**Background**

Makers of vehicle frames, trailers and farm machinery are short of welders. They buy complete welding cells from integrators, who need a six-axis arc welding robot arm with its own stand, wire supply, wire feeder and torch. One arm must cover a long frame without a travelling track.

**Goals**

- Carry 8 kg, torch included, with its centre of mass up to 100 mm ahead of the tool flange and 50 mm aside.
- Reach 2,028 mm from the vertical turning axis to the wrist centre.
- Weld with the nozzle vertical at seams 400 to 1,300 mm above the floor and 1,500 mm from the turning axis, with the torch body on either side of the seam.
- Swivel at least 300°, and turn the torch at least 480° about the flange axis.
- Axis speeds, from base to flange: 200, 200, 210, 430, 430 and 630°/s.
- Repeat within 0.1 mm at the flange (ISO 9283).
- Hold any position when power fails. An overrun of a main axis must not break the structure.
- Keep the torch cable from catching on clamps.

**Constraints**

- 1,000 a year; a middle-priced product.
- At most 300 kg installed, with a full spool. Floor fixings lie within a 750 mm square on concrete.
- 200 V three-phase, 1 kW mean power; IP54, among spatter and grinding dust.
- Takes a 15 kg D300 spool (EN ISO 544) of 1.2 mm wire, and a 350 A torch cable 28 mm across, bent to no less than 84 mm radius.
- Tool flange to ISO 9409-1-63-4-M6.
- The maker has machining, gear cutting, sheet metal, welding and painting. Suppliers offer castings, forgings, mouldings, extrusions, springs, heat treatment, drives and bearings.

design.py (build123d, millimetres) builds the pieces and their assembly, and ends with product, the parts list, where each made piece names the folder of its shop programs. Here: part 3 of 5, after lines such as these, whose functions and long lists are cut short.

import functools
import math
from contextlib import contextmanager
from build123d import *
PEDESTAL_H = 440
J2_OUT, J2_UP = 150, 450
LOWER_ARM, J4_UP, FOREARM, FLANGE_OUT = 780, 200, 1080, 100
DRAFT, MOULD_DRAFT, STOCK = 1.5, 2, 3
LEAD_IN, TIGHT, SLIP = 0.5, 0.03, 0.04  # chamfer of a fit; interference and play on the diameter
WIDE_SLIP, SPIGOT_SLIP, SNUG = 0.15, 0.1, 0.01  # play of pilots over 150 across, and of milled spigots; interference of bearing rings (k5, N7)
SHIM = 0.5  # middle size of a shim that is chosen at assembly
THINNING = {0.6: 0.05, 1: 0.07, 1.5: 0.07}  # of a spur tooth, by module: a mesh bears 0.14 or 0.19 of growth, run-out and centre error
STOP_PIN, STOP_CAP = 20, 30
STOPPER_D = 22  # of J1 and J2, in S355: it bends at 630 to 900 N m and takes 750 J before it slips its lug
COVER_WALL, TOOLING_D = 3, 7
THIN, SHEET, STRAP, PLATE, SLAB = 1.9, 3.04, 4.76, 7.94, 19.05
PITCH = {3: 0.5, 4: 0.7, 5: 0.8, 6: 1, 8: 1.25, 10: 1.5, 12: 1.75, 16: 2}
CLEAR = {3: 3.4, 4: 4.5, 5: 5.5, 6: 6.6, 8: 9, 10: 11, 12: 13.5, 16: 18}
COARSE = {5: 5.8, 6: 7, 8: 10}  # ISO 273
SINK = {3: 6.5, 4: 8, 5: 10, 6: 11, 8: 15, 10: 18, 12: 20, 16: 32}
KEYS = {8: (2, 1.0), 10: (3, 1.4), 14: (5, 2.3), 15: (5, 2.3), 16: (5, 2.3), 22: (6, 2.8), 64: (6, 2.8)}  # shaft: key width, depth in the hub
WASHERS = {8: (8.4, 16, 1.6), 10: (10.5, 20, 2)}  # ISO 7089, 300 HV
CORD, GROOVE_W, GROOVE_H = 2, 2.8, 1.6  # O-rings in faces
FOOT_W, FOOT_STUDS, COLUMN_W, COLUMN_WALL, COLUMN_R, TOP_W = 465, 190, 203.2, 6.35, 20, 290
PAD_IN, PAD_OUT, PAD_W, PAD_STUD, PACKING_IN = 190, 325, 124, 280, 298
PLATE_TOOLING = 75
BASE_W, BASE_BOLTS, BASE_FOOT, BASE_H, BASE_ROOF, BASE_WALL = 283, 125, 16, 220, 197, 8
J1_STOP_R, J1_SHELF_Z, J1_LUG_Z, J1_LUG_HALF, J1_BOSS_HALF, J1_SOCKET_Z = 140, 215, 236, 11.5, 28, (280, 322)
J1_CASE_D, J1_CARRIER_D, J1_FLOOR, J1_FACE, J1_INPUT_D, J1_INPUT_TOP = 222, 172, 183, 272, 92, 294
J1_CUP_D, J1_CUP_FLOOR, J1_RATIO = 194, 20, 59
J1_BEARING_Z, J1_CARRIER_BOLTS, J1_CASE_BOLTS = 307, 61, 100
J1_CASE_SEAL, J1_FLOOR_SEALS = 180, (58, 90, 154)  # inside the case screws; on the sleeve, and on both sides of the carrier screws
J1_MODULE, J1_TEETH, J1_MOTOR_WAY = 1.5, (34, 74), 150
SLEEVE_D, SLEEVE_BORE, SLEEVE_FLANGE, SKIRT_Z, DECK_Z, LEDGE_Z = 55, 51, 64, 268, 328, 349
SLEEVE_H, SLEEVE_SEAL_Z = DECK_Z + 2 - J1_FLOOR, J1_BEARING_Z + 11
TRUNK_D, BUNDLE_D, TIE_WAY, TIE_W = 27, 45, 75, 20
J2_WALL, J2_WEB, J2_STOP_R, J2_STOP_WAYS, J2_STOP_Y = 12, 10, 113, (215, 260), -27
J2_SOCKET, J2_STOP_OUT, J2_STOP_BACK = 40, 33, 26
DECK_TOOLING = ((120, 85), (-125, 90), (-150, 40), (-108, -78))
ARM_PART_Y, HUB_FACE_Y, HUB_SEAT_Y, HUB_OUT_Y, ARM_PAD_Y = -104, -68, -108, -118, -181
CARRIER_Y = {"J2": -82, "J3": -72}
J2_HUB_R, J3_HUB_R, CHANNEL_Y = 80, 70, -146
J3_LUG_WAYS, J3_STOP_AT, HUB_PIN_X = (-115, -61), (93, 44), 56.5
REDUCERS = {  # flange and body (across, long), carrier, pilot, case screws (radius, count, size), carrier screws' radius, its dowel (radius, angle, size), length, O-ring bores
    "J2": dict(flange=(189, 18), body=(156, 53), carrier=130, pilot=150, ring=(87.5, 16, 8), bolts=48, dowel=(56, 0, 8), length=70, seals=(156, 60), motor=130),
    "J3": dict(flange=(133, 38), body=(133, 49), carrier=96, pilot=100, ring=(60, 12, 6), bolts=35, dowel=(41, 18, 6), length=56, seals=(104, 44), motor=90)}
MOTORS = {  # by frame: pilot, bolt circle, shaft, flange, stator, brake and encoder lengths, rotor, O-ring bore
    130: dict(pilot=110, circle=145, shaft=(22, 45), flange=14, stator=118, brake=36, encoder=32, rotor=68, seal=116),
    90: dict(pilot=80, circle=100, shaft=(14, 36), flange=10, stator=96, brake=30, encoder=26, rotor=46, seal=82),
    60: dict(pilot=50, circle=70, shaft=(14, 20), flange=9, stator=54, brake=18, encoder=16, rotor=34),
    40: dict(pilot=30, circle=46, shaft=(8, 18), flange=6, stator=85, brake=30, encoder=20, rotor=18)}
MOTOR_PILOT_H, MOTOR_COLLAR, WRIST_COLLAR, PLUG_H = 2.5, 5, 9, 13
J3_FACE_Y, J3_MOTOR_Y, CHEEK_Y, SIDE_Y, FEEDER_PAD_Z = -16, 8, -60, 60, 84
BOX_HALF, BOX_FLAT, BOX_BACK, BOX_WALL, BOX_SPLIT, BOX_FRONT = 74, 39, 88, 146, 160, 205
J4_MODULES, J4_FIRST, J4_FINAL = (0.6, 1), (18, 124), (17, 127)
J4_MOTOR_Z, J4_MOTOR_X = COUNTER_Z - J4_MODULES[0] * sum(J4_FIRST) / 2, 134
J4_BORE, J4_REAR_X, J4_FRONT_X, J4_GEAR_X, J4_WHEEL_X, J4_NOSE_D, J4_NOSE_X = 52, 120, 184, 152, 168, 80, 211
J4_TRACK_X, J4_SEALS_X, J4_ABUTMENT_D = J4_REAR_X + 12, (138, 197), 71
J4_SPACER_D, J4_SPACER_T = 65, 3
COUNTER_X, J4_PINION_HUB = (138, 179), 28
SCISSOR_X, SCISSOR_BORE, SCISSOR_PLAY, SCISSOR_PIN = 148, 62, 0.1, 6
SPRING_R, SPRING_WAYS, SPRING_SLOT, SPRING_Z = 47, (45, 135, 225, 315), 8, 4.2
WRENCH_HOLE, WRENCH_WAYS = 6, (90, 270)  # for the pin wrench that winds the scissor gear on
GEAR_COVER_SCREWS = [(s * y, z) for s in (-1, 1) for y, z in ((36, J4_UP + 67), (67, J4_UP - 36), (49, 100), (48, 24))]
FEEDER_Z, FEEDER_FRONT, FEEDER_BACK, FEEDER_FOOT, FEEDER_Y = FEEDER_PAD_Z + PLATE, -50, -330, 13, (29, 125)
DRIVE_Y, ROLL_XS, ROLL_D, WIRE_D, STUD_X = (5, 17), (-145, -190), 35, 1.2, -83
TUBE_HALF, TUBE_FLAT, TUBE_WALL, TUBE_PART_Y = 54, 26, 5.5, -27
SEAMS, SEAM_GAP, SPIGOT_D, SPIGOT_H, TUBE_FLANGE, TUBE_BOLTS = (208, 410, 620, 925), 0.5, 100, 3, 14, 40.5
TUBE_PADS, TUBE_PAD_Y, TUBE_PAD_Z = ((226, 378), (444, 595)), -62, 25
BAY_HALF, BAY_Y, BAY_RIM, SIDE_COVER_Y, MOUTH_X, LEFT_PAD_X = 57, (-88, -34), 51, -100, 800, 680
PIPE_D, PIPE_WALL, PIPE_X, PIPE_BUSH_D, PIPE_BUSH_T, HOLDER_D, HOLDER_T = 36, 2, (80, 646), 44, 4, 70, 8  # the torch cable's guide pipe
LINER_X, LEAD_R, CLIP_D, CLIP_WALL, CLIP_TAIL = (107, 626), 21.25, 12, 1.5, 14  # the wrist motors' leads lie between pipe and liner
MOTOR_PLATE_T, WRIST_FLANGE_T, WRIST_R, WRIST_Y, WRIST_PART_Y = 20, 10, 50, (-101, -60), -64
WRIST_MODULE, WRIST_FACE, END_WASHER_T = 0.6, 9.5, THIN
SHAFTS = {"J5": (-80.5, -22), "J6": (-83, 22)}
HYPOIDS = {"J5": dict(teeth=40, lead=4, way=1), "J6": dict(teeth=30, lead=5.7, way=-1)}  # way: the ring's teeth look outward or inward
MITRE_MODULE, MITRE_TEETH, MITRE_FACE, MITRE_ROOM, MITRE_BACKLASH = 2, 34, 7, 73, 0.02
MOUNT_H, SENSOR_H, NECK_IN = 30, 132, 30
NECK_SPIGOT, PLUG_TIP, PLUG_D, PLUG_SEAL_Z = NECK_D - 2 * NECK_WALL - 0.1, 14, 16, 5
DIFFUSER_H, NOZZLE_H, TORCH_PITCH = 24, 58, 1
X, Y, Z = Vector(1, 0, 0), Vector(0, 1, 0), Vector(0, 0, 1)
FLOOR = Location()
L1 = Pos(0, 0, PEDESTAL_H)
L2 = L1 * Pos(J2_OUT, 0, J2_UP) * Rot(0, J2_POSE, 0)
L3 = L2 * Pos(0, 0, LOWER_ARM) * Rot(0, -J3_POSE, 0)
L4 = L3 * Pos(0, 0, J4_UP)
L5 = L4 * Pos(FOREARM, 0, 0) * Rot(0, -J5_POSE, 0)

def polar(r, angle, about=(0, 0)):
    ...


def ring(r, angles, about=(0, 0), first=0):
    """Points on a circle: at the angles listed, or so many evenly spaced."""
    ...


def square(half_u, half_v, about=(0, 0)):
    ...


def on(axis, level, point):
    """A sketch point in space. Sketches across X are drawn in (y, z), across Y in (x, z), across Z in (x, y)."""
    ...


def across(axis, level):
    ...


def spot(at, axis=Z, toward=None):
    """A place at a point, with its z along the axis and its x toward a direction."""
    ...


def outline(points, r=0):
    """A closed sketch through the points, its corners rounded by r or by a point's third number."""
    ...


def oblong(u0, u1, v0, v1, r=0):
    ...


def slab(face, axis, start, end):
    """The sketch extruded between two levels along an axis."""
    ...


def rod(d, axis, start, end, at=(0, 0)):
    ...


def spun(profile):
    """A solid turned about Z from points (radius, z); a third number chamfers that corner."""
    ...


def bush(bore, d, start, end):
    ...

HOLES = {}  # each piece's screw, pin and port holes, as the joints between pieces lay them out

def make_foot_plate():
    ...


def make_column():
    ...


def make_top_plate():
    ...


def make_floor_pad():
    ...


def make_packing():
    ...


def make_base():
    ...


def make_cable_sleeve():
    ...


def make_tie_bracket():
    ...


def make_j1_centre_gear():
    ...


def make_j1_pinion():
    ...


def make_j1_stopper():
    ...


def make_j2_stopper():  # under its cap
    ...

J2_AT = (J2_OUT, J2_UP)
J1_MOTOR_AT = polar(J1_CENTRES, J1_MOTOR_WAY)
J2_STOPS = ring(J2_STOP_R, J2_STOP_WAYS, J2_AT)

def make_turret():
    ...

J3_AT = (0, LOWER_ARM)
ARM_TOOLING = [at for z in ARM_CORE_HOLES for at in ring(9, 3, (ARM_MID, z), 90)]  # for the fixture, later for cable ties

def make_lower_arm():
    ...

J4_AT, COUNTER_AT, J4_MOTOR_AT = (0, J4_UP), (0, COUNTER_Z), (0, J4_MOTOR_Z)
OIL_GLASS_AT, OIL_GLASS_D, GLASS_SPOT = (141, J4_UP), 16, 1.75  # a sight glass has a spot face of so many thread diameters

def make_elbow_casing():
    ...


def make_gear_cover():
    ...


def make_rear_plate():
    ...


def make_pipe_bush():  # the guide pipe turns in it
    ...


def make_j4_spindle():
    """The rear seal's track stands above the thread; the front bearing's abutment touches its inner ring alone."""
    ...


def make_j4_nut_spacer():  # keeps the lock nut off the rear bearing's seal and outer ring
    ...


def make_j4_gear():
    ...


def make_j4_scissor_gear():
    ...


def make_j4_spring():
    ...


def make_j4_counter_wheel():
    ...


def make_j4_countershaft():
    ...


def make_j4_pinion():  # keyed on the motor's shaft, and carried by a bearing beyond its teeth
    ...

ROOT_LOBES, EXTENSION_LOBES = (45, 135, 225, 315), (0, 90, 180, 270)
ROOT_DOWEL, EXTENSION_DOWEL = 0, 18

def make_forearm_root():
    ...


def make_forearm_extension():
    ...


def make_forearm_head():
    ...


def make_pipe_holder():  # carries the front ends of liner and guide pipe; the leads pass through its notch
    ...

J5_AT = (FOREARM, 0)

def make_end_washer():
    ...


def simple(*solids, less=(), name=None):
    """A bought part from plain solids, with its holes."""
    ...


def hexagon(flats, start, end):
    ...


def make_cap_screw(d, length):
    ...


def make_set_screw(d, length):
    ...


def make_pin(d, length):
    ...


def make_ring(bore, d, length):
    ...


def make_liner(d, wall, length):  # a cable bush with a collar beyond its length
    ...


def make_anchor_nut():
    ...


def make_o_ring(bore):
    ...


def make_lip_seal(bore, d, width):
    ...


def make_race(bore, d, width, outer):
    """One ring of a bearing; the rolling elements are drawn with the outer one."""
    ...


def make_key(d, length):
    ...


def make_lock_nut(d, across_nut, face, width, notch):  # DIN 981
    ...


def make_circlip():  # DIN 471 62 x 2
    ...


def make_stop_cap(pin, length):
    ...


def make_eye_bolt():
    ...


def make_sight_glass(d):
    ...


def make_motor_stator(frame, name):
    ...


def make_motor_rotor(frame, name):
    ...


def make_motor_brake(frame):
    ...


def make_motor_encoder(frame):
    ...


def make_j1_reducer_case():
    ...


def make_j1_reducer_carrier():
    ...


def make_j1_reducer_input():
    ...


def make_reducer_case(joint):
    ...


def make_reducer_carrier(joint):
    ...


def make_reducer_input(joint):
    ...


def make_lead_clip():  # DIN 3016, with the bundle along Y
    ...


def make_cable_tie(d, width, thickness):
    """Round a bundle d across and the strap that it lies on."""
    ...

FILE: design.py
def make_wire_feeder():
    floor, (near, far) = FEEDER_Z + FEEDER_FOOT, FEEDER_Y
    louvres = [slab(oblong(x, x + 60, z, z + 7, 3), Y, far - 2, far + 1) for x in (-150, -230) for z in (250, 266, 282)]
    return simple(slab(oblong(FEEDER_BACK, FEEDER_FRONT, floor, 320, 4), Y, near, far), slab(oblong(FEEDER_BACK, FEEDER_FRONT, floor, floor + 15, 4), Y, -22, near),
                  *(rod(20, X, -60, FEEDER_FRONT + 8, (60, z)) for z in (150, 185)), less=louvres, name="Wire feeder")


def wire_way():
    return rod(2, X, FEEDER_BACK, FEEDER_FRONT, J4_AT)


def power_bar():  # from the welding cable's terminal to the power block
    return simple(slab(outline([(FEEDER_BACK, 144), (-90, 144), (-90, 190), (-102, 190), (-102, 164), (FEEDER_BACK, 164)]), Y, 9, DRIVE_Y[1]), rod(24, X, FEEDER_BACK, FEEDER_BACK + 20, (0, 154)))


def make_feeder_insulator():
    """Parts all that is live from the case: a back plate, the wall of the wire inlet and the holder of the torch's plug."""
    floor, near = FEEDER_Z + FEEDER_FOOT + 15, FEEDER_Y[0]
    return simple(slab(oblong(FEEDER_BACK, FEEDER_FRONT, floor, 258, 4), Y, DRIVE_Y[1], near), slab(oblong(FEEDER_BACK, FEEDER_BACK + 12, floor, 228, 4), Y, -22, near),
                  slab(oblong(FEEDER_FRONT - 12, FEEDER_FRONT, floor, 228, 4), Y, -30, near),
                  less=[wire_way(), power_bar(), rod(24, X, FEEDER_FRONT - 12, FEEDER_FRONT, J4_AT)], name="Feeder insulator")


def make_power_block():
    return simple(slab(oblong(-104, FEEDER_FRONT - 12, J4_UP - 18, J4_UP + 14, 2), Y, -14, DRIVE_Y[1]), rod(24, X, -70, FEEDER_FRONT, J4_AT),
                  rod(10, Z, 150, J4_UP - 10, (STUD_X, 0)), Pos(STUD_X, 0) * hexagon(17, 166, 182), power_bar(), less=[wire_way()], name="Power block")


def make_feed_drive():
    rolls = [rod(d, Y, y, DRIVE_Y[0], (x, J4_UP + s * (ROLL_D + WIRE_D) / 2)) for x in ROLL_XS for s in (-1, 1) for d, y in ((ROLL_D, -5), (16, -14))]
    return simple(slab(outline([(-225, 128), (-113, 128), (-104, 160), (-104, 254), (-225, 254)], 5), Y, *DRIVE_Y), *rolls,
                  slab(oblong(-122, -105, 163, 250, 3), Y, -8, DRIVE_Y[0]), rod(13, Z, 245, 292, (-113, 0)), less=[rod(2, X, -123, -104, J4_AT), power_bar()], name="Feed drive")


def make_feeder_bush():
    return simple(bush(8.2, 22, -2, 0), bush(8.2, 12, 0, 7.5))


def make_torch_plug():
    return simple(spun([(1, -14), (8, -14), (8, 0), (23, 0), (23, 22, 2), (20, 22), (20, 82), (17, 86), (17, 110), (1, 110)]))


def make_collision_sensor():
    return simple(spun([(11, -3), (20 - SLIP / 2, -3), (20 - SLIP / 2, 0), (35, 0), (35, 6), (24, 6), (24, 14), (27, 18), (27, 66, 3), (19, 66), (19, 74), (23, 74), (23, 82), (17, 86), (11, 86)]),
                  name="Collision sensor")


CLAMP_AT, CLAMP_HALF, CLAMP_SLIT = (16, 122), 8, 1.5


def neck_socket_blank():
    return simple(rod(16, Z, -3, 92), rod(24, Z, 92, SENSOR_H - 2), slab(oblong(0, 22, -CLAMP_HALF, CLAMP_HALF, 2), Z, 114, SENSOR_H - 2))


def make_neck_holder():
    """The insulating liner and shell round the socket."""
    shell = spun([(0, -3), (11, -3), (11, 86), (17, 86), (17, 98), (19, 98), (19, SENSOR_H, 2), (0, SENSOR_H)])
    return simple(shell, slab(oblong(0, 24.5, -15, 13, 3), Z, 108, SENSOR_H), slab(oblong(0, 32, -8, 8, 3), Z, 108, 128),
                  less=[neck_socket_blank(), rod(22, Z, SENSOR_H - 2, SENSOR_H), rod(10, Y, -20, -CLAMP_HALF, CLAMP_AT), rod(6, Y, 0, CLAMP_HALF + 2, CLAMP_AT)])


def make_neck_socket():
    """A slit clamp with a keyway, and below it the bore that the plug's O-ring seals."""
    floor, (width, rise) = SENSOR_H - NECK_IN, KEYS[PLUG_D]
    slits = [slab(oblong(0, 25, -CLAMP_SLIT / 2, CLAMP_SLIT / 2), Z, 113, SENSOR_H), slab(oblong(0, 25, -13, 13), Z, 113, 114)]
    return simple(neck_socket_blank(), name="Neck socket", less=[rod(8, Z, -3, floor), spun([(0, floor), (PLUG_TIP / 2, floor), (PLUG_TIP / 2, floor + 8), (PLUG_D / 2, floor + 9.8), (PLUG_D / 2, SENSOR_H), (0, SENSOR_H)]),
                                                                 slab(oblong(-PLUG_D / 2 - rise, 0, -width / 2, width / 2), Z, 114, SENSOR_H), *slits])


def make_nozzle_insulator():
    return simple(spun([(8.1, 0.5), (9.5, 0.5), (9.5, DIFFUSER_H), (8, DIFFUSER_H), (8, DIFFUSER_H + 10), (5.6, DIFFUSER_H + 10), (5.6, DIFFUSER_H - 2), (7, DIFFUSER_H - 2), (7, 7), (8.1, 7)]))


def make_contact_tip():
    return simple(spun([(0.6, -7), (3, -7), (3, 0), (4, 0), (4, 19), (2.5, 25), (0.6, 25)]))


# ================================================================ parts list and joints between pieces
YELLOW, GREY, BLACK, STEEL = "#f5c400 paint", "#3a3b3a paint", "black paint", "blackened steel"
S235, S355, DC01, IRON, A356, ALLOY = "mild steel S235", "structural steel S355", "steel DC01", "ductile iron", "aluminium A356", "aluminium 6061-T6"
GEAR_STEEL, SHAFT_STEEL = "case-hardening steel 16MnCr5", "alloy steel 42CrMo4"
PIECES, MAKERS, PLACES, BODY_OF = {}, {}, {}, {}
JOINS, ORDER = [], [[]]


def made(name, maker, material, finish, **more):
    MAKERS[name] = maker
    PIECES.setdefault(name, dict(folder=maker.__name__.removeprefix("make_"), material=material, finish=finish, **more))
    return name


def bought(name, what, maker, *sizes, **more):
    MAKERS[name] = functools.partial(maker, *sizes)
    PIECES.setdefault(name, dict(bought=what, **more))
    return name


def piece_of(copy):
    return copy.rpartition("-")[0]


def point(place, at):
    return (place * Pos(at)).position


def way(place, axis):
    return point(place, axis) - place.position


def listed(vector):
    return [round(v, 6) + 0.0 for v in vector]


def thread(male, d, pitch, start, end):
    return {"male": male, "d": d, "pitch": pitch, "from": listed(start), "to": listed(end)}


def lay(name, body, place):
    copy = f"{name}-{sum(piece_of(c) == name for c in PLACES) + 1}"
    PLACES[copy], BODY_OF[copy] = place, body
    return copy


def step(copies, place=FLOOR, *moves, **more):
    """A step of assembly; the moves lead from the copies' place outward, in the frame of place."""
    moves = [way(place, move) for move in moves]
    route = {"path": [listed(m) for m in moves]} if moves[1:] else {"from": listed(moves[0].normalized()), "travel": round(moves[0].length)} if moves else {}
    ORDER[-1].append({"put": list(copies), **route, **more})


def put(name, body, place, *moves, join=None, **more):
    copy = lay(name, body, place)
    step([copy], place, *moves, **more)
    if join:
        JOINS.append([copy, *join])
    return copy


@contextmanager
def bench(name, place, *moves, **more):
    """What is put inside is built aside first, and then fitted as one."""
    ORDER.append([])
    yield
    steps = ORDER.pop()
    ORDER[-1].append({"group": name, "steps": steps})
    step(["@" + name], place, *moves, **more)


def hole(copy, kind, place, at, axis, d, depth, over=0.3):
    """Notes a hole of the copy's piece. Its mouth lies at a point of place, and the axis points out of the work."""
    own, name = PLACES[copy].inverse() * place, piece_of(copy)
    new = dict(kind=kind, at=Vector(listed(point(own, at))), axis=Vector(listed(way(own, axis))).normalized(), d=d, depth=depth, over=over)
    if not any(h["kind"] == kind and (h["at"] - new["at"]).length < 0.01 for h in HOLES.setdefault(name, [])):
        HOLES[name].append(new)
        if kind == "tap" and "bought" in PIECES[name]:
            PIECES[name].setdefault("threads", []).append(thread(False, d, PITCH[d], new["at"], new["at"] - new["axis"] * (depth + 1.5 * PITCH[d])))


def screws(place, axis, level, points, d, length, through, into, sink=0, wall=0, travel=None, seal=False, clear=CLEAR, finish=STEEL, far=False):
    """Cap screws whose heads bear at the level. through: (copy, thickness) of what they clamp; wall: what they go into is tapped right through, with far from its other side."""
    # Screws that shut a port or pass into a gear chamber are sealed by their thread lock.
    lock = "nylon patch" if any(copy and PIECES[piece_of(copy)].get("material") in ("ABS V0", "PC") for copy, _ in through) else "thread lock"
    name = bought(f"{'Sealing screw' if seal else 'Cap screw'} M{d}x{length}, {lock}" + ", painted" * (finish != STEEL), f"ISO4762 M{d}x{length}", make_cap_screw, d, length, finish=finish)
    copies = []
    for at in (on(axis, level, p) for p in points):
        copies.append(lay(name, BODY_OF[into], place * spot(at, axis)))
        if sink:
            hole(through[0][0] if through else into, "sink", place, at, axis, SINK[d], sink)
        for copy, thickness in through:
            if copy:
                hole(copy, "hole", place, at, axis, clear[d], thickness + 0.5)
            at -= axis * thickness
        hole(into, "tap", place, at - axis * wall * far, -axis if far else axis, d, wall or length - sum(t for _, t in through))
    step(copies, place, axis * (travel or length + sink + 25))
    return copies


def washers(place, axis, level, points, d, body, finish=STEEL):
    """Hardened washers that spread the screws' load on aluminium. Gives the level of the heads, and the washers as the first layer that they clamp."""
    name = bought(f"Hard washer M{d}", f"ISO7089 M{d}", make_ring, *WASHERS[d], finish=finish)
    step([lay(name, body, place * spot(on(axis, level, at), axis)) for at in points], place, axis * 100)
    return level + sum(axis) * WASHERS[d][2], (None, WASHERS[d][2])


def dowels(place, axis, level, points, d, length, fast, loose, between=()):
    """Dowel pins, pressed for two diameters, but at most half their length, into one piece at the level; the axis points toward the other. The last one only clocks, and has play."""
    name = bought(f"Dowel {d}x{length}", f"ISO2338 {d}x{length}", make_pin, d, length)
    copies, sunk = [], min(2 * d, length / 2)
    for at in (on(axis, level, p) for p in points):
        copies.append(lay(name, BODY_OF[fast], place * spot(at - axis * sunk, axis)))
        JOINS.append([copies[-1], fast, "press"])
        hole(fast, "ream", place, at, axis, d, sunk)
        LATER.append((loose, "ream", place, at + axis * sum(t for _, t in between), -axis, d + SPIGOT_SLIP * (len(copies) == len(points)), length - sunk + 1 - sum(t for _, t in between)))
        LATER.extend((copy, "hole", place, at, -axis, d + 0.5, thickness + 0.5) for copy, thickness in between)
    step(copies, place, axis * 30)


LATER = []  # dowel holes in pieces that come after their dowels


def o_ring(bore, body, place, level, side, travel=60):
    """An O-ring in a groove that lies on that side of the level, along the z of place."""
    name = bought(f"O-ring {bore}x{CORD}", f"ORING {bore}x{CORD}", make_o_ring, bore, material="rubber NBR")
    return put(name, body, place * Pos(0, 0, level + side * GROOVE_H / 2), Z * -side * travel)


def lip_seal(bore, d, width, into, place, travel=60):
    name = bought(f"Lip seal {bore}x{d}x{width}", f"radial shaft seal NBR {bore} x {d} x {width}", make_lip_seal, bore, d, width, material="rubber NBR", finish="black rubber")
    return put(name, BODY_OF[into], place, Z * travel, join=(into, "press"))


def bearing(name, what, sizes, place, outer, inner, move, grams=None):
    """Both rings of a bearing; outer and inner: the body of each, and the copy that it is pressed on, unless it slides."""
    copies = []
    for word, (body, mate), share in (("outer", outer, 0.65), ("inner", inner, 0.35)):
        more = dict(material="bearing steel 100Cr6", finish="steel", grams=round(grams * share)) if grams else {}
        copies.append(lay(bought(f"{name} {word} ring", what, make_race, *sizes, word == "outer", **more), body, place))
        JOINS.extend([[copies[-1], mate, "press"]] * bool(mate))
    step(copies, place, move)


def shim(bore, d, body, place, travel):
    name = bought(f"Shim {bore}x{d}", f"shim ring {bore} x {d}, from a set in steps of 0.02", make_ring, bore + SPIGOT_SLIP, d - SPIGOT_SLIP, SHIM, material="spring steel", finish="steel")
    return put(name, body, place, Z * travel)


def lock_nut(name, size, pitch, sizes, body, place, travel=60):
    name = bought(name, f"self-locking shaft nut {size}, M{sizes[0]} x {pitch}", make_lock_nut, *sizes, material="steel C45", finish=STEEL, threads=[thread(False, sizes[0], pitch, (0, 0, 0), (0, 0, sizes[3]))])
    return put(name, body, place, Z * travel)


def stop_cap(pin, place, d, length):
    name = bought(f"Stop cap {STOP_CAP}x{length}", f"polyurethane buffer cap {STOP_CAP} for a pin of {d}", make_stop_cap, d, length, material="TPU", finish="black rubber")
    put(name, BODY_OF[pin], place, Z * 100, join=(pin, "press"))


def stop_pin(into, place, length, depth):
    """A hardened pin with its cap, pressed so deep into its seat."""
    name = bought(f"Stop pin {length}", f"hardened dowel pin ISO 8734, {STOP_PIN} m6 x {length}", make_pin, STOP_PIN + 2 * SNUG, length, material="bearing steel 100Cr6", finish=STEEL)
    stop_cap(put(name, BODY_OF[into], place * Pos(0, 0, -depth), Z * 100, join=(into, "press")), place, STOP_PIN, length - depth)


def cable_tie(strap, place, d, width, thickness):
    name = bought(f"Cable tie {d}", "cable tie 4.8 x 200", make_cable_tie, d, width, thickness, material="PA6", finish="black plastic", flexible=True)
    put(name, BODY_OF[strap], place, join=(strap, "tie"), in_place="tied")


def tie_bracket(onto, place, d, wall=0):
    """Takes the pull and the twist of a bundle off its plugs."""
    bracket = put(made("Tie bracket", make_tie_bracket, DC01, "zinc steel"), BODY_OF[onto], place, Z * 40)
    screws(place, Z, SHEET, [(0, -18), (0, -32)], 4, 8, [(bracket, SHEET)], onto, wall=wall)
    cable_tie(bracket, place * spot((0, -SHEET, 21), Y), d, TIE_W, SHEET)


def lead_clip(onto, place, length, wall):
    """Grips the wrist motors' leads at one end of their twisting length."""
    clip = put(bought("Lead clip", f"rubber-lined cable clip DIN 3016, {CLIP_D} x 12", make_lead_clip, material=DC01, finish="zinc steel"), BODY_OF[onto], place, Z * 80)
    screws(place, Z, 2, [(CLIP_TAIL, 0)], 4, length, [(clip, 2)], onto, wall=wall, travel=80)
    return clip


def end_screw(shaft, place):
    """Clamps a keyed gear, whose face lies at the place, on its shaft, which ends 0.5 short."""
    put(made("End washer", make_end_washer, S355, "steel"), BODY_OF[shaft], place, Z * 20)
    screws(place, Z, END_WASHER_T, [(0, 0)], 3, 8, [(None, END_WASHER_T + 0.5)], shaft)


def key(d, length, shaft, start, *moves, turn=0):
    width = KEYS[d][0]
    name = bought(f"Key {width}x{length}", f"parallel key DIN 6885 A {width} x {width} x {length}", make_key, d, length, material="steel C45", finish="steel")
    return put(name, BODY_OF[shaft], PLACES[shaft] * Rot(0, 0, turn) * Pos(0, 0, start), *(moves or [X * 40]), join=(shaft, "press"))


SERVOS = {130: ("2 kW", "6.4 N m rated, 19 N m peak, 5000 rpm", 8, 9500), 90: ("1 kW", "3.2 N m rated, 9.6 N m peak, 5000 rpm", 4, 4200),
          60: ("400 W", "1.27 N m rated, 3.8 N m peak, 5000 rpm", 1.3, 1500), 40: ("200 W", "0.48 N m rated, 1.4 N m peak, 6000 rpm", 0.5, 850)}


def servo(frame, body, rotor_body, place, *moves):
    """A servo motor: stator, rotor, brake and encoder."""
    power, rating, brake, grams = SERVOS[frame]
    what, title = f"AC servo motor 200 V {power}, {rating}, with shaft oil seal, 24 V spring brake {brake} N m and absolute encoder", f"Servo {power}"
    parts = [(bought(f"{title} stator", what, make_motor_stator, frame, f"{title} stator", finish=BLACK, material=S235, grams=round(0.55 * grams)), body),
             (bought(f"{title} rotor", what, make_motor_rotor, frame, f"{title} rotor", finish="steel", material="steel C45", grams=round(0.25 * grams)), rotor_body),
             (bought(f"{title} brake", what, make_motor_brake, frame, finish=BLACK, material=S235, grams=round(0.16 * grams)), body),
             (bought(f"{title} encoder", what, make_motor_encoder, frame, finish="#b81c1c plastic" if frame != 60 else "black plastic", material="PBT-GF30", grams=round(0.04 * grams)), body)]
    copies = [lay(name, owner, place * (ROTOR_TURN.get(rotor_body, FLOOR) if owner == rotor_body else FLOOR)) for name, owner in parts]
    step(copies, place, *moves)
    return copies[:2]


ROTOR_TURN = {}


def reducer(joint, what, grams, place, housing, output):
    """A cycloidal reducer and its motor on the two sides of a wall."""
    r, body, rotor_body = REDUCERS[joint], BODY_OF[housing], f"{joint} rotor"
    m, motor_place = MOTORS[r["motor"]], place * Pos(0, 0, -2 * J2_WALL)
    with bench(f"{joint} reducer", place, Z * 120):
        case, carrier, gear = (lay(bought(f"{joint} reducer {word}", what, maker, joint, finish=finish, material=SHAFT_STEEL, grams=round(share * grams)), owner, place)
                               for word, maker, finish, share, owner in (("case", make_reducer_case, STEEL, 0.45, body), ("carrier", make_reducer_carrier, STEEL, 0.51, output),
                                                                         ("input", make_reducer_input, "steel", 0.04, rotor_body)))
        step([case, carrier, gear])
        o_ring(r["seals"][0], body, place, 0, 1)
        o_ring(r["seals"][1], output, place, r["length"], -1)
    (radius, count, d), (across_flange, grip) = r["ring"], r["flange"]
    screws(place, Z, grip, ring(radius, count), d, grip + 12, [(case, grip)], housing, sink=12 * (across_flange == r["body"][0]), travel=90, clear=COARSE)
    with bench(f"{joint} motor", motor_place, Z * -200):
        stator, rotor = servo(r["motor"], body, rotor_body, motor_place)
        o_ring(m["seal"], body, motor_place, 0, -1)
    d = 8 if r["motor"] > 100 else 6
    screws(motor_place, -Z, -m["flange"], ring(m["circle"] / 2, 4, first=45), d, 25 if d == 8 else 20, [(stator, m["flange"])], housing, travel=200)
    screws(motor_place, Z, m["shaft"][1] + 20, [(0, 0)], 6, 30, [(gear, 20)], rotor, travel=70)
    return stator, rotor, carrier, gear


def eye_bolt(into, at):
    hole(into, "sink", L1, at, Z, 22, 4)
    hole(into, "tap", L1, at, Z, 8, 13)
    name = bought("Eye bolt", "lifting eye bolt DIN 580 M8", make_eye_bolt, material="steel C45", finish="#d9b84a paint", threads=[thread(True, 8, PITCH[8], (0, 0, 0), (0, 0, -13))])
    put(name, "turret", L1 * Pos(at), Z * 60)


def grease_port(into, place, axis, level, at, depth, sink=0):
    """A drilled way into a gear chamber, shut by a screw."""
    screws(place, axis, level, [at], 8, 12, [], into, sink=sink, seal=True, travel=100)
    hole(into, "hole", place, on(axis, level, at), axis, 6, depth)


def sight_glass(d, into, place, at, axis, sink, depth):
    if sink:
        hole(into, "sink", place, at, axis, GLASS_SPOT * d, sink)
    hole(into, "tap", place, at, axis, d, depth)
    name = bought(f"Sight glass M{d}", f"oil sight glass M{d}", make_sight_glass, d, material=ALLOY, finish="#55565c plastic", threads=[thread(True, d, PITCH[d], (0, 0, 0), (0, 0, -6))])
    put(name, BODY_OF[into], place * spot(at, axis), Z * 30)


# ---------------------------------------------------------------- pedestal
foot = put(made("Foot plate", make_foot_plate, S235, "#4a443e paint"), "base", FLOOR)
column = put(made("Column", make_column, S235, "#2f3638 paint"), "base", Pos(0, 0, SLAB), Z * 50, join=(foot, "weld"))  # MAG fillet welds all round
top = put(made("Top plate", make_top_plate, S235, "#2f3638 paint"), "base", Pos(0, 0, PEDESTAL_H - SLAB), Z * 50, join=(column, "weld"))
for plate in (foot, top):
    for at in square(PLATE_TOOLING, PLATE_TOOLING)[::2]:  # for the fixture; the foot's then drain the column
        hole(plate, "hole", PLACES[plate], on(Z, SLAB, at), Z, TOOLING_D, SLAB + 0.5)
anchors = [(Pos(*at, SLAB), foot, 1) for at in square(FOOT_STUDS, FOOT_STUDS)]
for angle in (0, 90, 180, 270):
    place = Rot(0, 0, angle) * Pos(PAD_STUD, 0, 0)
    packing = put(made("Packing", make_packing, S235, "#4a443e paint"), "base", place, Z * 60)
    pad = put(made("Floor pad", make_floor_pad, S235, "#4a443e paint"), "base", place * Pos(0, 0, SLAB), Z * 60, join=(packing, "weld"))
    anchors.append((place * Pos(0, 0, 2 * SLAB), pad, 2))
STUDS = []
for place, plate, layers in anchors:
    hole(plate, "hole", place, Vector(), Z, 20, SLAB + 0.5)
    length = 30 + 20 * layers  # bonded anchors, drawn without the 125 that lie in the concrete
    STUDS.append(put(bought(f"Anchor stud {length}", f"ROD M16x{length}", lambda h: simple(rod(16, Z, -h, 0)), length, finish="zinc steel"), "base", place * Pos(0, 0, length - layers * SLAB), Z * 90))
    put(bought("Washer M16", "ISO7089 M16", make_ring, 17, 30, 3, finish="zinc steel"), "base", place, Z * 60)
    put(bought("Anchor nut", "ISO4032 M16", make_anchor_nut, finish="zinc steel"), "base", place * Pos(0, 0, 3), Z * 60)

# ---------------------------------------------------------------- base and J1
base = put(made("Base", make_base, IRON, GREY), "base", L1, Z * 50)
screws(L1, Z, BASE_FOOT, square(BASE_BOLTS, BASE_BOLTS), 16, 35, [(base, BASE_FOOT)], top, sink=3, wall=SLAB)
sleeve = put(made("Cable sleeve", make_cable_sleeve, "steel C45", STEEL), "base", L1 * Pos(0, 0, J1_FLOOR - 3), Z * 30)
put(bought("Sleeve liner", "nylon cable bush with collar, tube 51 x 1", make_liner, SLEEVE_BORE, 1, SLEEVE_H, material="PA6", finish="white plastic"), "base", PLACES[sleeve], Z * 170, join=(sleeve, "press"))
# J2's peak torque tilts J1 with 2,440 N m at the most.
J1_UNIT = f"hollow cycloidal reducer of Fine Cyclo C35 size, {J1_RATIO}:1, 780 N m rated, 1960 N m allowed, with two tapered roller main bearings for 2850 N m"
with bench("J1 reducer", L1, Z * 170):
    j1_case = lay(bought("J1 reducer case", J1_UNIT, make_j1_reducer_case, finish=BLACK, material=SHAFT_STEEL, grams=6200), "turret", L1)
    j1_carrier = lay(bought("J1 reducer carrier", J1_UNIT, make_j1_reducer_carrier, finish=STEEL, material=SHAFT_STEEL, grams=12600), "base", L1)
    j1_input = lay(bought("J1 reducer input", J1_UNIT, make_j1_reducer_input, finish="steel", material=SHAFT_STEEL, grams=1500), "J1 input", L1)
    step([j1_case, j1_carrier, j1_input])
    dowels(L1, Z, J1_FACE, [polar(J1_CASE_BOLTS, 195)], 8, 20, j1_case, "Turret-1")
    for bore in J1_FLOOR_SEALS:
        o_ring(bore, "base", L1, J1_FLOOR, 1)
    o_ring(J1_CASE_SEAL, "turret", L1, J1_FACE, -1)
screws(L1, Z, J1_FLOOR + 73, ring(J1_CARRIER_BOLTS, 8), 10, 90, [(j1_carrier, 73)], base, sink=13, wall=J1_CUP_FLOOR)
j1_gear = put(made("J1 centre gear", make_j1_centre_gear, GEAR_STEEL, "steel"), "J1 input", L1 * Pos(0, 0, J1_INPUT_TOP) * Rot(0, 0, J1_MOTOR_WAY + 180 / J1_TEETH[1]), Z * 60)
screws(PLACES[j1_gear], Z, 6, ring(40, 6), 5, 16, [(j1_gear, 6)], j1_input, sink=5)
bearing("J1 input bearing", "deep groove ball bearing 6813, 65 x 85 x 10", (65, 85, 10), L1 * Pos(0, 0, J1_BEARING_Z), ("turret", None), ("J1 input", j1_gear), Z * 40, 125)
with bench("turret", L1, Z * 110):
    turret = put(made("Turret", make_turret, IRON, YELLOW), "turret", L1)
    lip_seal(SLEEVE_D, 68, 8, turret, L1 * Pos(0, 0, SLEEVE_SEAL_Z), -70)
    j1_stopper = put(made("J1 stopper", make_j1_stopper, S355, STEEL), "turret", L1 * spot((J1_STOP_R, 0, J1_SOCKET_Z[1]), -Z), Z * 60)
    KEEPER_Y, KEEPER_AT = STOCK - J1_BOSS_HALF, (J1_STOP_R, J1_SOCKET_Z[1] - 16)
    hole(turret, "hole", L1, on(Y, KEEPER_Y, KEEPER_AT), -Y, CLEAR[8], 17)
    screws(L1, -Y, KEEPER_Y, [KEEPER_AT], 8, 30, [(turret, -KEEPER_Y - STOPPER_D / 2)], j1_stopper, sink=4, wall=STOPPER_D)
for at in DECK_TOOLING:
    hole(turret, "hole", L1, on(Z, DECK_Z + 4, at), Z, TOOLING_D, 34)
COVERED = (0, J1_MOTOR_WAY)  # of the reducer's twelve threads, these lie under the J2 wall and the J1 motor
for angles, sink in (([a for a in range(0, 330, 30) if a not in COVERED], 15), ([330], 36)):
    screws(L1, Z, 318, ring(J1_CASE_BOLTS, angles), 8, 60, [(turret, 318 - J1_FACE)], j1_case, sink=sink)
for at in ring(J1_CASE_BOLTS, COVERED):
    hole(j1_case, "tap", L1, on(Z, J1_FACE, at), Z, 8, 14)
for axis in (-Y, Y):  # J1's inlet and outlet
    grease_port(turret, L1, axis, 111 * axis.Y, (26 * axis.Y, 290), 46, sink=12)
tie_bracket(turret, L1 * Pos(*polar(BUNDLE_D / 2, TIE_WAY), DECK_Z + 1) * Rot(0, 0, TIE_WAY + 90), BUNDLE_D)
J1_MOTOR = L1 * Pos(*J1_MOTOR_AT, DECK_Z) * Rot(0, 0, J1_MOTOR_WAY + 180) * Rot(180, 0, 0)
with bench("J1 motor", L1, Z * 250):
    j1_motor = servo(90, "turret", "J1 rotor", J1_MOTOR)
    o_ring(MOTORS[90]["seal"], "turret", J1_MOTOR, 0, -1)
    j1_pinion = put(made("J1 pinion", make_j1_pinion, GEAR_STEEL, "steel"), "J1 rotor", J1_MOTOR * Pos(0, 0, MOTOR_COLLAR), Z * 50)
    put(bought("Pinion washer", "heavy washer DIN 7349 M6", make_ring, 6.4, 17, 3, material=S235, finish="zinc steel"), "J1 rotor", J1_MOTOR * Pos(0, 0, 37), Z * 20)
    screws(J1_MOTOR, Z, 40, [(0, 0)], 6, 16, [(None, 4)], j1_motor[1])
screws(J1_MOTOR, -Z, -10, ring(MOTORS[90]["circle"] / 2, 4, first=45), 6, 20, [(j1_motor[0], 10)], turret, travel=180)

# ---------------------------------------------------------------- J2 and lower arm
J2_UNIT = "cycloidal reducer RV-80N, 141:1, 784 N m rated, 1960 N m allowed, with two angular contact main bearings for 2150 N m"
*j2_motor, j2_carrier, j2_input = reducer("J2", J2_UNIT, 9300, L1 * spot(on(Y, -J2_WALL, J2_AT), -Y, -X), turret, "lower arm")
for at in J2_STOPS:
    j2_stopper = put(made("J2 stopper", make_j2_stopper, S355, STEEL), "turret", L1 * spot(on(Y, J2_STOP_Y + J2_SOCKET, at), -Y), Z * 100)
    level = J2_SOCKET + J2_STOP_OUT - 6
    screws(PLACES[j2_stopper], Z, level, [(0, 0)], 6, 80, [(j2_stopper, level)], turret, sink=6, wall=J2_STOP_BACK - J2_STOP_Y - J2_SOCKET)
    stop_cap(j2_stopper, PLACES[j2_stopper] * Pos(0, 0, J2_SOCKET), STOPPER_D, J2_STOP_OUT)
with bench("lower arm", L2, Y * -100):  # its dowels slide into the carriers, so no press loads a reducer's bearings
    arm = put(made("Lower arm", make_lower_arm, A356, YELLOW), "lower arm", L2)
    for joint, centre in (("J2", (0, 0)), ("J3", J3_AT)):
        radius, angle, d = REDUCERS[joint]["dowel"]
        dowels(L2, Y, CARRIER_Y[joint], [polar(radius, angle, centre)], d, 20, arm, f"{joint} reducer carrier-1")
J2_BOLTS = ring(REDUCERS["J2"]["bolts"], 12, first=15)
level, washer = washers(L2, -Y, HUB_SEAT_Y, J2_BOLTS, 10, "lower arm", YELLOW)
screws(L2, -Y, level, J2_BOLTS, 10, 45, [washer, (arm, CARRIER_Y["J2"] - HUB_SEAT_Y)], j2_carrier, travel=100, finish=YELLOW)
grease_port(arm, L2, -Y, HUB_SEAT_Y, (0, 0), 27)
grease_port(turret, L1, Z, 538, (J2_OUT - 16, 0), 76, sink=9)  # J2's outlet
for at in ARM_TOOLING:
    hole(arm, "hole", L2, on(Y, CHANNEL_Y, at), -Y, TOOLING_D, 10)

# ---------------------------------------------------------------- elbow, J3 and J4
J3_UNIT = "cycloidal reducer RV-25N, 126:1, 245 N m rated, 612 N m allowed, with two angular contact main bearings for 784 N m"
# The springs press the J4 gear on one flank of the countershaft's teeth and the scissor gear on the other.
J4_PLAY = THINNING[J4_MODULES[1]] / J4_MODULES[1]
COUNTER_TURN, SCISSOR_TURN = math.degrees(2 * J4_PLAY / J4_FINAL[0]), -math.degrees(4 * J4_PLAY / J4_FINAL[1])
J4_LINE, COUNTER_LINE = L3 * spot(on(X, 0, J4_AT), X, -Z), L3 * spot(on(X, 0, COUNTER_AT), X, -Z) * Rot(0, 0, COUNTER_TURN)
J4_MOTOR = L3 * spot(on(X, J4_MOTOR_X, J4_MOTOR_AT), X, Y)
ROTOR_TURN["J4 rotor"] = Rot(0, 0, -COUNTER_TURN * J4_FIRST[1] / J4_FIRST[0])

with bench("elbow", L3, Y * 100):
    casing = put(made("Elbow casing", make_elbow_casing, A356, YELLOW), "elbow", L3)
    j4_motor = servo(60, "elbow", "J4 rotor", J4_MOTOR, Z * -23.5, X * 130)
    # Three screws that a key reaches from the bay: with side plate and rear plate off and the set screw slack, the motor draws out of its pinion.
    screws(J4_MOTOR, -Z, -MOTORS[60]["flange"], ring(MOTORS[60]["circle"] / 2, (45, 135, 315)), 5, 20, [(j4_motor[0], MOTORS[60]["flange"])], casing, wall=BOX_WALL - J4_MOTOR_X, far=True, travel=80)
    j4_pinion = put(made("J4 pinion", make_j4_pinion, GEAR_STEEL, "steel"), "J4 rotor", PLACES[j4_motor[1]] * Pos(0, 0, -J4_MOTOR_X), Z * 50)
    SET_X = J4_MOTOR_X + MOTOR_COLLAR + 11
    DRAIN_AT = (SET_X, round(point(L3.inverse() * PLACES[j4_pinion], Vector(-45, 0, SET_X)).Z, 1))  # the set screw's key goes in by the oil drain
    hole(j4_pinion, "tap", PLACES[j4_pinion], Vector(-J4_PINION_HUB / 2, 0, SET_X), -X, 4, 7)
    put(bought("Set screw M4x6, thread lock", "ISO4026 M4x6", make_set_screw, 4, 6, finish=STEEL), "J4 rotor", PLACES[j4_pinion] * spot((1 - J4_PINION_HUB / 2, 0, SET_X), -X), Z * 80)
    screws(L3, -Y, CHEEK_Y + 6, [DRAIN_AT], 8, 12, [], casing, sink=7, seal=True)
    hole(casing, "hole", L3, on(Y, CHEEK_Y + 6, DRAIN_AT), -Y, 6.5, 23)
    lip_seal(SCISSOR_BORE, 74, 6, casing, J4_LINE * Pos(0, 0, J4_SEALS_X[0] + 6) * Rot(180, 0, 0), -60)
    dowels(L3, X, BOX_SPLIT, [(47, 62), (-67, J4_UP + 36)], 5, 12, casing, "Gear cover-1")
    bearing("Bearing 608", "BEARING 608", (8, 22, 7), COUNTER_LINE * Pos(0, 0, COUNTER_X[0]), ("elbow", casing), ("J4 countershaft", None), Z * 60)
    with bench("J4 gearing", L3, X * 120):  # closes by hand: the pinion's journal and the countershaft's rear one slide into their bearings
        cover = put(made("Gear cover", make_gear_cover, A356, YELLOW), "elbow", L3)
        bearing("J4 front bearing", "angular contact ball bearing 71813, 65 x 85 x 10", (65, 85, 10), J4_LINE * Pos(0, 0, J4_FRONT_X), ("elbow", cover), ("forearm", "J4 spindle-1"), Z * 50, 130)
        lip_seal(J4_NOSE_D, 95, 8, cover, J4_LINE * Pos(0, 0, J4_SEALS_X[1]))
        bearing("Bearing 608", "BEARING 608", (8, 22, 7), PLACES[j4_pinion] * Pos(0, 0, COUNTER_X[1]), ("elbow", cover), ("J4 rotor", None), Z * -40)
        with bench("J4 spindle", J4_LINE, Z * 120):
            spindle = put(made("J4 spindle", make_j4_spindle, SHAFT_STEEL, "steel"), "forearm", J4_LINE)
            dowels(L4, X, J4_NOSE_X, [polar(33, 0)], 5, 12, spindle, "Forearm root-1")
        with bench("J4 countershaft", L3, X * -60):
            counter = put(made("J4 countershaft", make_j4_countershaft, GEAR_STEEL, "steel"), "J4 countershaft", COUNTER_LINE)
            key(10, 8, counter, J4_WHEEL_X + 1)
            wheel = put(made("J4 counter wheel", make_j4_counter_wheel, GEAR_STEEL, "steel"), "J4 countershaft", COUNTER_LINE * Pos(0, 0, J4_WHEEL_X), Z * 40, join=(counter, "press"))
            bearing("Bearing 608", "BEARING 608", (8, 22, 7), COUNTER_LINE * Pos(0, 0, COUNTER_X[1]), ("elbow", cover), ("J4 countershaft", counter), Z * 30)
        key(64, 12, spindle, J4_GEAR_X + 1, X * 8, Z * -70)
        j4_gear = put(made("J4 gear", make_j4_gear, GEAR_STEEL, "steel"), "forearm", J4_LINE * Pos(0, 0, J4_GEAR_X), Z * -80, join=(spindle, "press"))
        J4_SPRINGS = [lay(made("J4 spring", make_j4_spring, "spring steel", "steel"), "forearm", PLACES[j4_gear] * Rot(0, 0, angle) * spot((SPRING_R, SCISSOR_PIN / 2, SPRING_Z), Y)) for angle in SPRING_WAYS]
        step(J4_SPRINGS, J4_LINE, Z * -60)
        with bench("J4 scissor gear", J4_LINE, Z * -80):  # wound on by two teeth once its pins are in the pockets
            scissor = put(made("J4 scissor gear", make_j4_scissor_gear, GEAR_STEEL, "steel"), "forearm", J4_LINE * Pos(0, 0, SCISSOR_X + SCISSOR_PLAY) * Rot(0, 0, SCISSOR_TURN))
            for at in ring(SPRING_R, WRENCH_WAYS):
                hole(scissor, "hole", PLACES[scissor], on(Z, 0, at), -Z, WRENCH_HOLE, 5)
            for at in ring(SPRING_R, SPRING_WAYS, first=-SCISSOR_TURN):
                hole(scissor, "ream", PLACES[scissor], on(Z, 0, at), -Z, SCISSOR_PIN, 5)
                put(bought("Dowel 6x12", "ISO2338 6x12", make_pin, SCISSOR_PIN, 12), "forearm", PLACES[scissor] * Pos(*at), Z * 30, join=(scissor, "press"))
        put(bought("Circlip 62", "circlip DIN 471 62 x 2", make_circlip, material="spring steel", finish=STEEL, flexible=True), "forearm", J4_LINE * Pos(0, 0, SCISSOR_X - 2), Z * -60, join=(spindle, "snap"))
    screws(L3, X, BOX_SPLIT + 7, GEAR_COVER_SCREWS, 5, 16, [(cover, 7)], casing, sink=36)
    bearing("J4 rear bearing", "sealed, greased angular contact ball bearing 71812, 60 x 78 x 10", (60, 78, 10), J4_LINE * Pos(0, 0, J4_REAR_X), ("elbow", casing), ("forearm", spindle), Z * -70, 105)
    nut_spacer = put(made("J4 nut spacer", make_j4_nut_spacer, "steel C45", "steel"), "forearm", J4_LINE * Pos(0, 0, J4_REAR_X - J4_SPACER_T), Z * -60)
    lock_nut("J4 lock nut", "KM12", 2, (60, 80, 73, 11, 7), "forearm", PLACES[nut_spacer] * Rot(180, 0, 0))
    with bench("rear plate", L3, X * -20, Z * 200):
        rear = put(made("Rear plate", make_rear_plate, DC01, GREY), "elbow", L3 * across(X, BOX_BACK - SHEET).location)
        pipe_bush = put(made("Pipe bush", make_pipe_bush, "steel C45", STEEL), "elbow", L3 * spot(on(X, BOX_BACK - SHEET, J4_AT), -X), Z * 30)
        screws(PLACES[pipe_bush], Z, PIPE_BUSH_T, ring(28, 3), 4, 8, [(pipe_bush, PIPE_BUSH_T)], rear, wall=SHEET)
        elbow_clip = lead_clip(rear, L3 * spot((BOX_BACK, -29, J4_UP - 28), X) * Rot(0, 0, -25), 6, SHEET)
    screws(L3, -X, BOX_BACK - SHEET, [(s * y, J4_UP + z) for s in (-1, 1) for y, z in ((34, 66), (66, 34), (66, -34))], 5, 12, [(rear, SHEET)], casing)
    sight_glass(OIL_GLASS_D, casing, L3, on(Y, BOX_HALF - 2, OIL_GLASS_AT), Y, 3, 8)
    screws(L3, Z, J4_UP + BOX_HALF - 1, [(151, 25)], 8, 10, [], casing, sink=3, wall=14, seal=True)  # oil filler
    grease_port(casing, L3, -X, -63, (-3, 15), 54, sink=7)  # J3's outlet
    *j3_motor, j3_carrier, j3_input = reducer("J3", J3_UNIT, 3800, L3 * spot((0, J3_FACE_Y, 0), -Y, Z), casing, "lower arm")
    stop_pin(casing, L3 * spot(on(Y, CHEEK_Y + 2, J3_STOP_AT), -Y), 40, 20)
J3_BOLTS = ring(REDUCERS["J3"]["bolts"], 10, J3_AT)
level, washer = washers(L2, -Y, HUB_SEAT_Y, J3_BOLTS, 8, "lower arm")
screws(L2, -Y, level, J3_BOLTS, 8, 50, [washer, (arm, CARRIER_Y["J3"] - HUB_SEAT_Y)], j3_carrier)

# ---------------------------------------------------------------- forearm
with bench("forearm root", L4, X * 40):
    root = put(made("Forearm root", make_forearm_root, A356, YELLOW), "forearm", L4)
    dowels(L4, X, SEAMS[1] + SPIGOT_H, [polar(TUBE_BOLTS, ROOT_DOWEL)], 5, 12, root, "Forearm extension-1")
screws(L4, X, SEAMS[0] + TUBE_FLANGE, ring(33, 8, first=22.5), 5, 20, [(root, TUBE_FLANGE - SPIGOT_H)], spindle, travel=240)
with bench("forearm extension", L4, X * 40):
    extension = put(made("Forearm extension", make_forearm_extension, A356, YELLOW), "forearm", L4)
    dowels(L4, X, SEAMS[2] + SPIGOT_H, [polar(TUBE_BOLTS, EXTENSION_DOWEL)], 5, 12, extension, "Forearm head-1")
screws(L4, X, SEAMS[1] + TUBE_FLANGE, ring(TUBE_BOLTS, ROOT_LOBES), 6, 25, [(extension, TUBE_FLANGE - SPIGOT_H)], root, travel=240)
put(bought("Cable liner", "nylon tube 52 x 1.5", make_ring, J4_BORE - 3, J4_BORE + TIGHT, LINER_X[1] - LINER_X[0], material="PA6", finish="white plastic"),
    "forearm", J4_LINE * Pos(0, 0, LINER_X[0]), Z * 540, join=(spindle, "press"))
with bench("forearm head", L4, X * 40):
    fore = put(made("Forearm head", make_forearm_head, A356, YELLOW), "forearm", L4)
    pipe_holder = put(made("Pipe holder", make_pipe_holder, ALLOY, "aluminium"), "forearm", J4_LINE, Z * -40, join=(fore, "glue"))
    dowels(L4, X, SEAMS[3], [(WRIST_PART_Y, -BAY_RIM), (WRIST_PART_Y, BAY_RIM)], 5, 12, fore, "Motor plate-1")
JOINS.append(["Cable liner-1", pipe_holder, "glue"])
screws(L4, X, SEAMS[2] + TUBE_FLANGE, ring(TUBE_BOLTS, EXTENSION_LOBES), 6, 25, [(fore, TUBE_FLANGE - SPIGOT_H)], extension, travel=340)
put(bought("Guide pipe", f"nylon tube {PIPE_D} x {PIPE_WALL}", make_ring, PIPE_D - 2 * PIPE_WALL, PIPE_D, PIPE_X[1] - PIPE_X[0], material="PA6", finish="black plastic"),
    "forearm", J4_LINE * Pos(0, 0, PIPE_X[0]), Z * -580, join=(pipe_holder, "glue"))  # goes in once the leads lie in the notch
for tube, pads in zip((root, extension), TUBE_PADS):
    for x in pads:
        for z in (-TUBE_PAD_Z, TUBE_PAD_Z):
            hole(tube, "tap", L4, Vector(x, TUBE_PAD_Y, z), -Y, 8, 4)
        hole(tube, "hole", L4, Vector(x, TUBE_PAD_Y, 0), -Y, 3, 4)
for at in ((LEFT_PAD_X, TUBE_HALF + 2, 0), (842, TUBE_PART_Y, -BAY_RIM), (885, TUBE_PART_Y, -BAY_RIM)):
    hole(fore, "tap", L4, Vector(at), Y, 6, 8)

# ---------------------------------------------------------------- wrist, J5 and J6
J5_LINE, J6_LINE = L4 * spot(on(Y, 0, J5_AT), -Y), L5 * spot((0, 0, 0), X, -Z)
HEAD_LINE = L5 * spot((0, 0, 0), -Y)
HYPOID = {joint: f"high-ratio hypoid reducer set {gears['teeth']}:1, lapped pair, ring gear 76, offset 22" for joint, gears in HYPOIDS.items()}
MITRES = f"mitre gear pair, module 2, 34 teeth, hardened and lapped to a backlash of {MITRE_BACKLASH}"
SHAFT_LINES = {joint: L4 * spot(on(X, 0, at), X, Y * HYPOIDS[joint]["way"]) for joint, at in SHAFTS.items()}  # their x looks at the ring gear
WRIST = {joint: {} for joint in SHAFTS}
